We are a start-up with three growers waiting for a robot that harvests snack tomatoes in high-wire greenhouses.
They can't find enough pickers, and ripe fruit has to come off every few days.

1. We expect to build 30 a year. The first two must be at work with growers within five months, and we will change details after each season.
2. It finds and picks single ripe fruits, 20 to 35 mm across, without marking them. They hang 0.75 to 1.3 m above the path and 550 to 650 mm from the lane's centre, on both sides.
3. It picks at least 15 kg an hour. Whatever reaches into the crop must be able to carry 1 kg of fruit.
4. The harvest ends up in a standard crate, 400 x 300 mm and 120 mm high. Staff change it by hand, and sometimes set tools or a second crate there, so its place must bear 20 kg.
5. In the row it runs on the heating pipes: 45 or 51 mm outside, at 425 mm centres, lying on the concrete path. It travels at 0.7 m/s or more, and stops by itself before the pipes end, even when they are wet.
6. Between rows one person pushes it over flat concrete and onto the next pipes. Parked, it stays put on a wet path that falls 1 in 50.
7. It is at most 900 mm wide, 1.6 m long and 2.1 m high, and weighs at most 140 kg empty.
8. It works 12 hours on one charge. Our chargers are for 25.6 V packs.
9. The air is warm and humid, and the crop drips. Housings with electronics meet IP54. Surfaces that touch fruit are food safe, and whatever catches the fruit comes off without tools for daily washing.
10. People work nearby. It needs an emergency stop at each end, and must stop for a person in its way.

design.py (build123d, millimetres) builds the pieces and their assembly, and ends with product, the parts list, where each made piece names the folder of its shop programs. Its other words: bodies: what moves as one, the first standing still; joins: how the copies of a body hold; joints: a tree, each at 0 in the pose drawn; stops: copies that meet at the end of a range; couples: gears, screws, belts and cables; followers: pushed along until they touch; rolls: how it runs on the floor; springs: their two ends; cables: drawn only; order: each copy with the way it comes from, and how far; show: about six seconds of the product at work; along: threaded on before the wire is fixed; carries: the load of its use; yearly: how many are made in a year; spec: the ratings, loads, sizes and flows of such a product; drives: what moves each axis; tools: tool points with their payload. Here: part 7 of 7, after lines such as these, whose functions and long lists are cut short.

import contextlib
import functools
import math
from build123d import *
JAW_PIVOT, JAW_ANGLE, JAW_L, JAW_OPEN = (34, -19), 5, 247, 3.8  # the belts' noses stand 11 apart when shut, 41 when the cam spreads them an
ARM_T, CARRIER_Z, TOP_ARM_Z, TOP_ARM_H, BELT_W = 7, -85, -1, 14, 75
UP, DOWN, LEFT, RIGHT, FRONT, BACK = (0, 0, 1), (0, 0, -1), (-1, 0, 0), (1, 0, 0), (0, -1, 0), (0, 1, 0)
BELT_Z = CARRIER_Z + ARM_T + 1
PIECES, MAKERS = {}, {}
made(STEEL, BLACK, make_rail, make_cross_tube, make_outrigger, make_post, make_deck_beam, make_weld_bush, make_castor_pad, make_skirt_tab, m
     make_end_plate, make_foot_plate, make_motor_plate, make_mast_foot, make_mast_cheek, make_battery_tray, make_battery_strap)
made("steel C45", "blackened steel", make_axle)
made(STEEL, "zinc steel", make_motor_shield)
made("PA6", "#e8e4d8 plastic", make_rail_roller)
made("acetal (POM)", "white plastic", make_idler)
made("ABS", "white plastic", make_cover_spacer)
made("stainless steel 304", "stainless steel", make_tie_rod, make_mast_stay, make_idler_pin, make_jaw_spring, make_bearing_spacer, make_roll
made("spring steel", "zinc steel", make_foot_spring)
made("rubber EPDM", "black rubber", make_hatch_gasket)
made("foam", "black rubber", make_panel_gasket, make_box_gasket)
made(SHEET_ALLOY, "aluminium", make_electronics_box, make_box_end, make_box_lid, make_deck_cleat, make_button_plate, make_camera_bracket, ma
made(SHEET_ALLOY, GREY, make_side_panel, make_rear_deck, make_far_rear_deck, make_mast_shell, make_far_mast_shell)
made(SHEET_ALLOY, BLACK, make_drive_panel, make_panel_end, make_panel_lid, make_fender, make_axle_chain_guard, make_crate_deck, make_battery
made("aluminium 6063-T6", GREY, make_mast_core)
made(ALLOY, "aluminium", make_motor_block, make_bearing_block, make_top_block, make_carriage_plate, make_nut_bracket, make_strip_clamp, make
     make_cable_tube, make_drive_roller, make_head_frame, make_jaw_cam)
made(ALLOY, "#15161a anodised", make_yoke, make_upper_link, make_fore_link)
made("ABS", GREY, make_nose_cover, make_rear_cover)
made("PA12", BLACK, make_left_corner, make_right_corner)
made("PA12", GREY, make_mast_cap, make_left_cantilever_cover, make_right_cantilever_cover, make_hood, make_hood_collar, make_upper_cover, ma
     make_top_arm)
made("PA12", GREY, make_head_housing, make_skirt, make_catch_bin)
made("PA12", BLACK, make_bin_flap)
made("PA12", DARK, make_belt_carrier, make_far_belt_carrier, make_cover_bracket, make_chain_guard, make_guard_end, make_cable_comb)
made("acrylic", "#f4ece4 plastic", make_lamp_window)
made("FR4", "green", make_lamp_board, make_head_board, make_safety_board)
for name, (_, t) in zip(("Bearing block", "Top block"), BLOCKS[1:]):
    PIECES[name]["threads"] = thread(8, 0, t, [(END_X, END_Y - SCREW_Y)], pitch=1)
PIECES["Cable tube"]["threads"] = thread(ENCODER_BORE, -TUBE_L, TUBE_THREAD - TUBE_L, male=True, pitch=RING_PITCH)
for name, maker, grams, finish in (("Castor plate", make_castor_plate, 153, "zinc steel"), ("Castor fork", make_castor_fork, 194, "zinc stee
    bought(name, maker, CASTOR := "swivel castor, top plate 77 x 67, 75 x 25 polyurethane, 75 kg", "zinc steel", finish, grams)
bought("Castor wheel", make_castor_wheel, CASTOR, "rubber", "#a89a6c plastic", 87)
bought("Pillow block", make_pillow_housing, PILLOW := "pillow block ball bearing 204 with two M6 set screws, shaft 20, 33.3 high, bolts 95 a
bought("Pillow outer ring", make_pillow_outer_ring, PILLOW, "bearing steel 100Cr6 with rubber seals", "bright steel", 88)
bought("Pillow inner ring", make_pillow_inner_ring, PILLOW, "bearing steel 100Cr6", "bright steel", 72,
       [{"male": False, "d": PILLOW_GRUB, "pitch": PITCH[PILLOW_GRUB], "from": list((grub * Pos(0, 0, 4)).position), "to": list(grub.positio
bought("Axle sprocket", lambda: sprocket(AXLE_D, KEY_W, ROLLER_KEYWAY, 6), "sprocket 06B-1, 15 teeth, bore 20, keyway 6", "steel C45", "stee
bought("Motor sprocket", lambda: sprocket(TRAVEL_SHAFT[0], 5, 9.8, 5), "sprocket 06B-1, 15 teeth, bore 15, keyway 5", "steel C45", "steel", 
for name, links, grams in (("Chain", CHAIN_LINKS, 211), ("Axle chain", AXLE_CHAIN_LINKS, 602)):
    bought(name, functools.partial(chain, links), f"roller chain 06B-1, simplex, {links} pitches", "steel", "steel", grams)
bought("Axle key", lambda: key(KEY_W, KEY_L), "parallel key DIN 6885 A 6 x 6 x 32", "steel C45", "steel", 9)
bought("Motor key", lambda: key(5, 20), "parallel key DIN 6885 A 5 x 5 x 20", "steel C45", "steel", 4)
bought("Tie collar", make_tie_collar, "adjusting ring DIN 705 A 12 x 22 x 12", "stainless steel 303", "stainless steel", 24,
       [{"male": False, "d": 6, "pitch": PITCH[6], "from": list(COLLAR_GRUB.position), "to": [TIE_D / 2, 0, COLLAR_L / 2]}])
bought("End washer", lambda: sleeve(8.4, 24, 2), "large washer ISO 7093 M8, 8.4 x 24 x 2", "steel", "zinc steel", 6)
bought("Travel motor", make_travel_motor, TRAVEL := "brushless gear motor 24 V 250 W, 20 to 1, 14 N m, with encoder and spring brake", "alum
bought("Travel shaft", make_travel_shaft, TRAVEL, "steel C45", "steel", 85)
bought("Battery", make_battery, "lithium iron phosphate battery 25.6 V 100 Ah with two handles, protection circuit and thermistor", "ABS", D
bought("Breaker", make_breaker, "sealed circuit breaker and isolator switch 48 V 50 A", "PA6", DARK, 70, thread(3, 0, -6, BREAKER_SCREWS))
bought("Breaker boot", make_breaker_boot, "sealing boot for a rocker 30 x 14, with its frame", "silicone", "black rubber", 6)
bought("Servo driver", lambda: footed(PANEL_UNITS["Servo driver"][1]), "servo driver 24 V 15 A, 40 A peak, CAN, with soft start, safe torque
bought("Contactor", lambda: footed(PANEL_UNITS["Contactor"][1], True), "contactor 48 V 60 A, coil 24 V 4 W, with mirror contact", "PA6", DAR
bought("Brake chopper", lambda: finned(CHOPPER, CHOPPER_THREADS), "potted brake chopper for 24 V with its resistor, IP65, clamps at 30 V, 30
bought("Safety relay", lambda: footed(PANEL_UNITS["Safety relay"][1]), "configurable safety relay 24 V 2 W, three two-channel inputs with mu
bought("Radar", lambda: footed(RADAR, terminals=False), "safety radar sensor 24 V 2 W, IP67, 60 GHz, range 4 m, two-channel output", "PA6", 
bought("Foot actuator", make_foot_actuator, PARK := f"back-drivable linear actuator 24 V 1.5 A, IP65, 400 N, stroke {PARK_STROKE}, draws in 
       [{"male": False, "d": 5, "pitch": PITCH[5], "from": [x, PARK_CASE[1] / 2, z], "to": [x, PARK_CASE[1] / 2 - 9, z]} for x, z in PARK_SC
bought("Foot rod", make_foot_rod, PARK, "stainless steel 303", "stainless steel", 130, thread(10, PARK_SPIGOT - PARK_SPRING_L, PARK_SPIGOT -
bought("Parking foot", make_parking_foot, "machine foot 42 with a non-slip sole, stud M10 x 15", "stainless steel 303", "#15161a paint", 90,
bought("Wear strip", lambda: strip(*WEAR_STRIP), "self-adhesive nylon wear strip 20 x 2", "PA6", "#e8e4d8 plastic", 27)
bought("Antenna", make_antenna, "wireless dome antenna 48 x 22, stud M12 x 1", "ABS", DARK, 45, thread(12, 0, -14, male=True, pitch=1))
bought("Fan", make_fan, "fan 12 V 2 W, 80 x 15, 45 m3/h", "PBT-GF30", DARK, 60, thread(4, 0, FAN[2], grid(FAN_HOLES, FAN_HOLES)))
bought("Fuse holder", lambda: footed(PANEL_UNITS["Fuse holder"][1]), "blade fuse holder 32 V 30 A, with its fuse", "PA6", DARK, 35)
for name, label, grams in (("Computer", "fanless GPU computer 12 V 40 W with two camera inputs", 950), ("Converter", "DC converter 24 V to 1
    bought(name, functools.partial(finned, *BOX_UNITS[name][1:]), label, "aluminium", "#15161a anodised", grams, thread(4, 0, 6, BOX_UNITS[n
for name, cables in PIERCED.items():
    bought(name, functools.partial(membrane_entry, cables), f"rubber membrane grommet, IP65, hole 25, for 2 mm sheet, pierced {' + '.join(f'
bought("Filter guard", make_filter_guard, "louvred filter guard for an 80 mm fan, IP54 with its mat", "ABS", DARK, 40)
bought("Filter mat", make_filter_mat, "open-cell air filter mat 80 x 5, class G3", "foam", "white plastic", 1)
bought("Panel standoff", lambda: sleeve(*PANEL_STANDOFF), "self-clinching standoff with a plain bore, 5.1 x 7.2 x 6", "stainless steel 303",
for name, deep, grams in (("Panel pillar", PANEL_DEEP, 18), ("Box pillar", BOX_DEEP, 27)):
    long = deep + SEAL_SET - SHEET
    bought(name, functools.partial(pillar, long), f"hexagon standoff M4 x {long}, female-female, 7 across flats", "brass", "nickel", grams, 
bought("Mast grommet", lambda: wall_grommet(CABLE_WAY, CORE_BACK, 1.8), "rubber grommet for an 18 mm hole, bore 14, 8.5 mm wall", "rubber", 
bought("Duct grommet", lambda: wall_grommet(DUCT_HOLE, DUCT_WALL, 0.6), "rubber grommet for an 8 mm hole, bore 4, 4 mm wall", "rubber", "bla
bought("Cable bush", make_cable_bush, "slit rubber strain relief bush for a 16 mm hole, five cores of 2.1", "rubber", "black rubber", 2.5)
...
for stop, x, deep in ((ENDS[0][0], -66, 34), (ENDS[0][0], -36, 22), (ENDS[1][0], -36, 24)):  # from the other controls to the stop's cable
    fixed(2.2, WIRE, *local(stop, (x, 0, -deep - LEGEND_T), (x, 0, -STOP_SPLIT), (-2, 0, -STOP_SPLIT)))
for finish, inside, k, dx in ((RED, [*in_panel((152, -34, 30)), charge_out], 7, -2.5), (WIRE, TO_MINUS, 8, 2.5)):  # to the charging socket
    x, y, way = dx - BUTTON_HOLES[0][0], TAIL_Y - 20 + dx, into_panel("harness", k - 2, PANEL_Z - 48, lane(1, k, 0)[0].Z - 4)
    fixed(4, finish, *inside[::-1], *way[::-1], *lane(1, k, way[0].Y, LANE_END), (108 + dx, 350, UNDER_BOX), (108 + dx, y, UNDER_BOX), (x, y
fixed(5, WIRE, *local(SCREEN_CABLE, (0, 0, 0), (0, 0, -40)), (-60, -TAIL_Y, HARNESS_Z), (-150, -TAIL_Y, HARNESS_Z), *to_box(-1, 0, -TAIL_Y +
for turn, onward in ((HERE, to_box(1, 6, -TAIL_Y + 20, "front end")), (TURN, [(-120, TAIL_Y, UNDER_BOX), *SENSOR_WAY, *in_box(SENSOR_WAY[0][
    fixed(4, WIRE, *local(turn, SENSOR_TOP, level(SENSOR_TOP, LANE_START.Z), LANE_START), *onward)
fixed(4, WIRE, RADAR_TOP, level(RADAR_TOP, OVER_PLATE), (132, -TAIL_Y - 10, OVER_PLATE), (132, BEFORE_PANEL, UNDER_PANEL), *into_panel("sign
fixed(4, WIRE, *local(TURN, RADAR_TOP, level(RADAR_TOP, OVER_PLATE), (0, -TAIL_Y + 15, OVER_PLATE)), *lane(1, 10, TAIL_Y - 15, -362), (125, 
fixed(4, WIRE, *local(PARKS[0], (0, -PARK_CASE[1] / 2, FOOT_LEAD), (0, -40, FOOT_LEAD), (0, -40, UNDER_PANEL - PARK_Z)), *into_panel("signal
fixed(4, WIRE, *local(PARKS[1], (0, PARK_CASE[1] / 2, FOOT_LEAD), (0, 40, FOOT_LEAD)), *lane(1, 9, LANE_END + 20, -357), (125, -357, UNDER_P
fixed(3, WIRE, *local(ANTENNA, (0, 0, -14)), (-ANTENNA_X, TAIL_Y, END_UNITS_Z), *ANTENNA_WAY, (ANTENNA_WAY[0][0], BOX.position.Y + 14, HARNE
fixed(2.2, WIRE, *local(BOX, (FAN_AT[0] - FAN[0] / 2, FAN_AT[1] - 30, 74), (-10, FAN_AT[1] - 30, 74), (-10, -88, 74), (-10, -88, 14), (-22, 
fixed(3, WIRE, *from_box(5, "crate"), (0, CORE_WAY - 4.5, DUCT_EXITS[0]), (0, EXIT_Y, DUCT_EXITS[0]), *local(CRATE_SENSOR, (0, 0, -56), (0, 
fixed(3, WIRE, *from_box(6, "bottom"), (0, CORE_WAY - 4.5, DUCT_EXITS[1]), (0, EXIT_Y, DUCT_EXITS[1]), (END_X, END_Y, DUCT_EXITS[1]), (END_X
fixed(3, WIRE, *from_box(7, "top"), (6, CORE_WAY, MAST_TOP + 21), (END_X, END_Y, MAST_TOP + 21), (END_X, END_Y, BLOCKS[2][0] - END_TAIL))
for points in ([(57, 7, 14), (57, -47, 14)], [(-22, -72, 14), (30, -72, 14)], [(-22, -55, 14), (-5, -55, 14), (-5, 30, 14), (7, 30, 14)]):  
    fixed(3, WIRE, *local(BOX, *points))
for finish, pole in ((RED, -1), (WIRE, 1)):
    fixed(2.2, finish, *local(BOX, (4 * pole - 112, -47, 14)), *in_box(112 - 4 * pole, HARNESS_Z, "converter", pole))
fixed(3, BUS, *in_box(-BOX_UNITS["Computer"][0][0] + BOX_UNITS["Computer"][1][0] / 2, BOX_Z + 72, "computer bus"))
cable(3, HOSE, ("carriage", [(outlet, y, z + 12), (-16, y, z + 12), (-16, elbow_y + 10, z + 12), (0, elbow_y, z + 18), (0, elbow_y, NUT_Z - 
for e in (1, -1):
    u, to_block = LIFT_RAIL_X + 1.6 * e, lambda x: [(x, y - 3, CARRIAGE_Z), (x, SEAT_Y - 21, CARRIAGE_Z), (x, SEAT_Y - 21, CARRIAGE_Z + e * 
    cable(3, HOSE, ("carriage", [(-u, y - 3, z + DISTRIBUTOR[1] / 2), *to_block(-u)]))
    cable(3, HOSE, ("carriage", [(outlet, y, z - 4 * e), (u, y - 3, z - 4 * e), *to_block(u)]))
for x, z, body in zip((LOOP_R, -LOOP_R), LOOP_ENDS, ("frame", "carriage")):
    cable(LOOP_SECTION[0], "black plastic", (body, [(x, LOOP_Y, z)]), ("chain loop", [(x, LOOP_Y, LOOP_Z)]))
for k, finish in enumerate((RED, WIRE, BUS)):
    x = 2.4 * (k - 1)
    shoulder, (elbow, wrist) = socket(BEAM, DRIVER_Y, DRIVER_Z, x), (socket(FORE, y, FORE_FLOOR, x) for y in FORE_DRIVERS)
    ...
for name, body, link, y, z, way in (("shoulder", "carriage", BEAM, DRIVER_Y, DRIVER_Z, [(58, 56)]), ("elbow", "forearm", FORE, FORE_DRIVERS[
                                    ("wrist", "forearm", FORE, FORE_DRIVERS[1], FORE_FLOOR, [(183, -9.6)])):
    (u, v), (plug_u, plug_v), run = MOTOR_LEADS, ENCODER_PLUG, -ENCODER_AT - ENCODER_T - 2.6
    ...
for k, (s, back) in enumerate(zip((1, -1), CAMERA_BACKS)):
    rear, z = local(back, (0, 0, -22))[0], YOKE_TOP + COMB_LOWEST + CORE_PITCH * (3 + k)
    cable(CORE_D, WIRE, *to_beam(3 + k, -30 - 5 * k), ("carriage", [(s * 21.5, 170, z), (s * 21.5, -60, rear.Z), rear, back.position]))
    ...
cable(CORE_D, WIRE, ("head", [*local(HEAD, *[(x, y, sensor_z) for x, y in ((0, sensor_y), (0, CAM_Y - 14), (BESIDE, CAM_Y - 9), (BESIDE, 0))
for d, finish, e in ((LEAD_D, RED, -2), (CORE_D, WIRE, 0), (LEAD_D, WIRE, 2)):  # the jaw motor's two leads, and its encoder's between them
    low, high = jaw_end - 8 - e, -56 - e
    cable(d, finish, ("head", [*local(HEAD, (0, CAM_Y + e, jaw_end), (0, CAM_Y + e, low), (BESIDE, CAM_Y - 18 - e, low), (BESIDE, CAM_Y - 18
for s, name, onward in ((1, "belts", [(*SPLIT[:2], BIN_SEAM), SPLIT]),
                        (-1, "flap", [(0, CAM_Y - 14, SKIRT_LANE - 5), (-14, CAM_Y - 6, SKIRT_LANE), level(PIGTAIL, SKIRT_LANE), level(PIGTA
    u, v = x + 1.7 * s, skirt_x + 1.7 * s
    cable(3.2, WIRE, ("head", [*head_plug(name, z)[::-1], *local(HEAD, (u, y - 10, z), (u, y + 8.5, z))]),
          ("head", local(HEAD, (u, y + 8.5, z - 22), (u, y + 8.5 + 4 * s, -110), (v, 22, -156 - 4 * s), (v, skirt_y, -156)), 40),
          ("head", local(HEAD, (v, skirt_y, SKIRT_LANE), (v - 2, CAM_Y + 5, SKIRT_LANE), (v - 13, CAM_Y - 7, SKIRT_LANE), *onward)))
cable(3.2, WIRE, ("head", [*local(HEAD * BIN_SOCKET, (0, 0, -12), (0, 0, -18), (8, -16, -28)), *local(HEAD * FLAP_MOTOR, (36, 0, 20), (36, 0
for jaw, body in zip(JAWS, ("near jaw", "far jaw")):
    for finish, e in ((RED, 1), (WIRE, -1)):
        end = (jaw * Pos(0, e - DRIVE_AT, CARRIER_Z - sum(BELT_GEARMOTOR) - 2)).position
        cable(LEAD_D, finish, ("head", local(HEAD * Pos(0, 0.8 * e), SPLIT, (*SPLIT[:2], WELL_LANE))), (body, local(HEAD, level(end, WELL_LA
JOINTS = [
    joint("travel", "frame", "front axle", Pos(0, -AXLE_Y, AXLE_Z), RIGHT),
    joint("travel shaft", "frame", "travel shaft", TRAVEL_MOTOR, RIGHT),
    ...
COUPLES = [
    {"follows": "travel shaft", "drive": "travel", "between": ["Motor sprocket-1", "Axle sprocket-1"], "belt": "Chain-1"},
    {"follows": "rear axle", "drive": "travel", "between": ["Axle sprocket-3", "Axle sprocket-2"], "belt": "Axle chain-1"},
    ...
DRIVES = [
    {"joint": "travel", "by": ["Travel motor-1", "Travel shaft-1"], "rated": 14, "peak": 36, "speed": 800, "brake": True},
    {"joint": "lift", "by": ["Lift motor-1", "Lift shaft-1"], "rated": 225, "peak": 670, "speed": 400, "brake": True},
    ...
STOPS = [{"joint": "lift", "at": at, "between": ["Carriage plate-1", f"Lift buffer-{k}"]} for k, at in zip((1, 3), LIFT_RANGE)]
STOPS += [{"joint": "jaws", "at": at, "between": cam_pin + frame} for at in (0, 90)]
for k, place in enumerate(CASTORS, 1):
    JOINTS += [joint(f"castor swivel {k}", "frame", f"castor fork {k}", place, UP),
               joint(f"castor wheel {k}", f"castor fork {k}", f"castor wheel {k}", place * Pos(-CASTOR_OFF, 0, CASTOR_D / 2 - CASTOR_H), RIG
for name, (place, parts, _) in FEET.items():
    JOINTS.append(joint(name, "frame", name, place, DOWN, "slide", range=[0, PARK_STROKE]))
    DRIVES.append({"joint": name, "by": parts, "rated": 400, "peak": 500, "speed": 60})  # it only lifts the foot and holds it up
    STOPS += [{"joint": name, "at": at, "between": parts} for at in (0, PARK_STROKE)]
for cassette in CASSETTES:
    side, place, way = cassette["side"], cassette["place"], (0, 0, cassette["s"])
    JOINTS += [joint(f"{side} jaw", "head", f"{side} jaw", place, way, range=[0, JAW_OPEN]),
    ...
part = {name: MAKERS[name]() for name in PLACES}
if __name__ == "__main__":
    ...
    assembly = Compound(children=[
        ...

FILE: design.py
        *[place * part["Panel nut M19"] for place in PLACES["Panel nut M19"]],  # Panel nut M19
        *[place * part["Mode button"] for place in PLACES["Mode button"]],  # Mode button
        *[place * part["Panel nut M12"] for place in PLACES["Panel nut M12"]],  # Panel nut M12
        *[place * part["Legend ring"] for place in PLACES["Legend ring"]],  # Legend ring
        *[place * part["Stop body"] for place in PLACES["Stop body"]],  # Stop body
        *[place * part["Stop head"] for place in PLACES["Stop head"]],  # Stop head
        *[place * part["Stop nut"] for place in PLACES["Stop nut"]],  # Stop nut
        *[place * part["Stop contacts"] for place in PLACES["Stop contacts"]],  # Stop contacts
        *[place * part["Screen"] for place in PLACES["Screen"]],  # Screen
        *[place * part["Left corner"] for place in PLACES["Left corner"]],  # Left corner
        *[place * part["Right corner"] for place in PLACES["Right corner"]],  # Right corner
        *[place * part["Rear cover"] for place in PLACES["Rear cover"]],  # Rear cover
        *[place * part["Charge socket"] for place in PLACES["Charge socket"]],  # Charge socket
        *[place * part["Key switch"] for place in PLACES["Key switch"]],  # Key switch
        *[place * part["Hatch gasket"] for place in PLACES["Hatch gasket"]],  # Hatch gasket
        *[place * part["Battery hatch"] for place in PLACES["Battery hatch"]],  # Battery hatch
        *[place * part["Crate stop"] for place in PLACES["Crate stop"]],  # Crate stop
        *[place * part["Nut M6"] for place in PLACES["Nut M6"]],  # Nut M6
        *[place * part["Crate"] for place in PLACES["Crate"]],  # Crate
    ])

product = {
    "name": "Snack-tomato harvesting robot",
    "yearly": 30,

    "pieces": PIECES,
    "bodies": BODIES,
    "joins": JOINS,
    "joints": JOINTS,
    "couples": COUPLES,
    "stops": STOPS,
    "followers": [{"joint": f"{cassette['side']} jaw", "between": cassette["cam"], "toward": -1} for cassette in CASSETTES],
    "springs": [*[cassette["spring"] for cassette in CASSETTES], *[spring for _, _, spring in FEET.values()]],
    "drives": DRIVES,
    "tools": [{"on": "Catch bin-1", "at": numbers((HEAD * Pos(0, JAW_PIVOT[1] - JAW_L, BELT_Z + BELT_W / 2)).position), "payload_kg": 1}],
    # On the path the cart is pushed on its castors; in a row these hang free, and all four rollers drive it along the pipes
    "rolls": {"along": numbers(FRONT), "wheels": [[f"castor wheel {k}", f"Castor wheel-{k}"] for k in range(1, len(CASTORS) + 1)]},
    "carries": [{"on": ["Battery hatch-1"], "newtons": 200}],
    "order": STEPS[0],
    "spec": {"grams": 110000, "volts": 25.6, "run_hours": 12},
    # Rails. Battery: 25.6 V, 100 Ah, through the 50 A breaker; its minus goes straight to the drivers, the safety board and the charging socket.
    #   Drive rail: 25.6 V, 50 A, behind both contactors in series, 6 mm2; feeds the travel and lift drivers.
    #   Arm rail: the drive rail through the first fuse holder (15 A, 1.5 mm2) and a 10 A fuse on the safety board, then 1 mm2 up the mast and through the three joints.
    #   Logic rail: 25.6 V through the second fuse holder (10 A, 1.5 mm2) to the safety relay, the safety board and the converter; 12 V, 8 A from there for computer, router and screen.
    #   Charging socket: behind the breaker, through the third fuse holder (20 A, 4 mm2). The charger stands apart, so there is no mains on board.
    #   Head: the arm rail through the head board's 2 A fuse; 5 V, 1 A from its converter for the fruit sensor, and 3.3 V for its controller and the two encoders.
    # Travel motor, its brake and encoder: the right servo driver (15 A, 40 A peak), one 11 mm hybrid cable with 2.5 mm2 phases. Lift motor: the left one, likewise.
    # Shoulder, elbow and wrist motors: a joint driver each (6 A, 12 A peak) on the arm rail and CAN, with three 1 mm2 phases, a Hall lead and the output encoder's lead.
    # Belt motors, jaw motor and flap motor: the head board's four bridges (pulsed to 12 V, 1.36 A peak); belts and flap by the two cables that loop to the skirt. Fruit sensor: the head board.
    # Cameras: the computer, a coaxial cable each. Lamps: the shoulder driver's lamp output. Fan: the converter. Antenna: the router.
    # CAN: the computer joins it on the safety board, where bus plugs have four poles and sensor plugs three; it ends in 120 ohms on the head board and in the lift driver.
    # Both rail sensors, crate sensor, both end switches, start and mode button, key switch: inputs of the safety board, which feeds them, the start button's lamp and the stop loops through a 1 A fuse.
    # Stop buttons and radars: two channels each into the safety relay. At a stop all drives brake under power; 0.6 s later the relay, by its own contacts,
    #   takes torque and brake current from both servo drivers and opens both contactors. It does not reset unless their mirror contacts have closed.
    # Parking feet: a safe output of the relay, 3 A to lift both, a 4 mm cable each. Their springs set them down within a second of losing it:
    #   at a stop button, with the breaker or the battery's protection open, and when the controller drops its raise line to park. A radar alone leaves them up.
    # Pushing, from row to row and onto the pipes: the mode button has the controller raise its free line. If both stop loops are closed and both contactors report open,
    #   the relay mutes the radars, lifts the feet and frees the travel brake through the driver's release input, so the rollers roll up the pipe's end. A stop button ends it.
    # Brake chopper: across the drive rail behind the contactors, which it keeps under 30 V.
    "cables": CABLES,
    "show": [
        {"move": {"roll": 250, "travel": 239, "lift": 250}, "seconds": 1.2},
        {"move": {"shoulder": 35, "elbow": -95, "wrist": 150, "jaws": 90}, "light": True, "seconds": 1.2},
        {"move": {"shoulder": 70, "elbow": -140, "wrist": 150}, "seconds": 0.6},
        {"move": {"jaws": 0, "near belt": 360, "far belt": 360}, "seconds": 0.4},
        {"move": {"lift": 300, "near belt": 1440, "far belt": 1440}, "seconds": 0.6},
        {"move": {"shoulder": 0, "elbow": 0, "wrist": 0}, "seconds": 1.2},
        {"move": {"lift": -180}, "seconds": 1.3},
        {"move": {"flap": 80}, "seconds": 1.4},
    ],
}
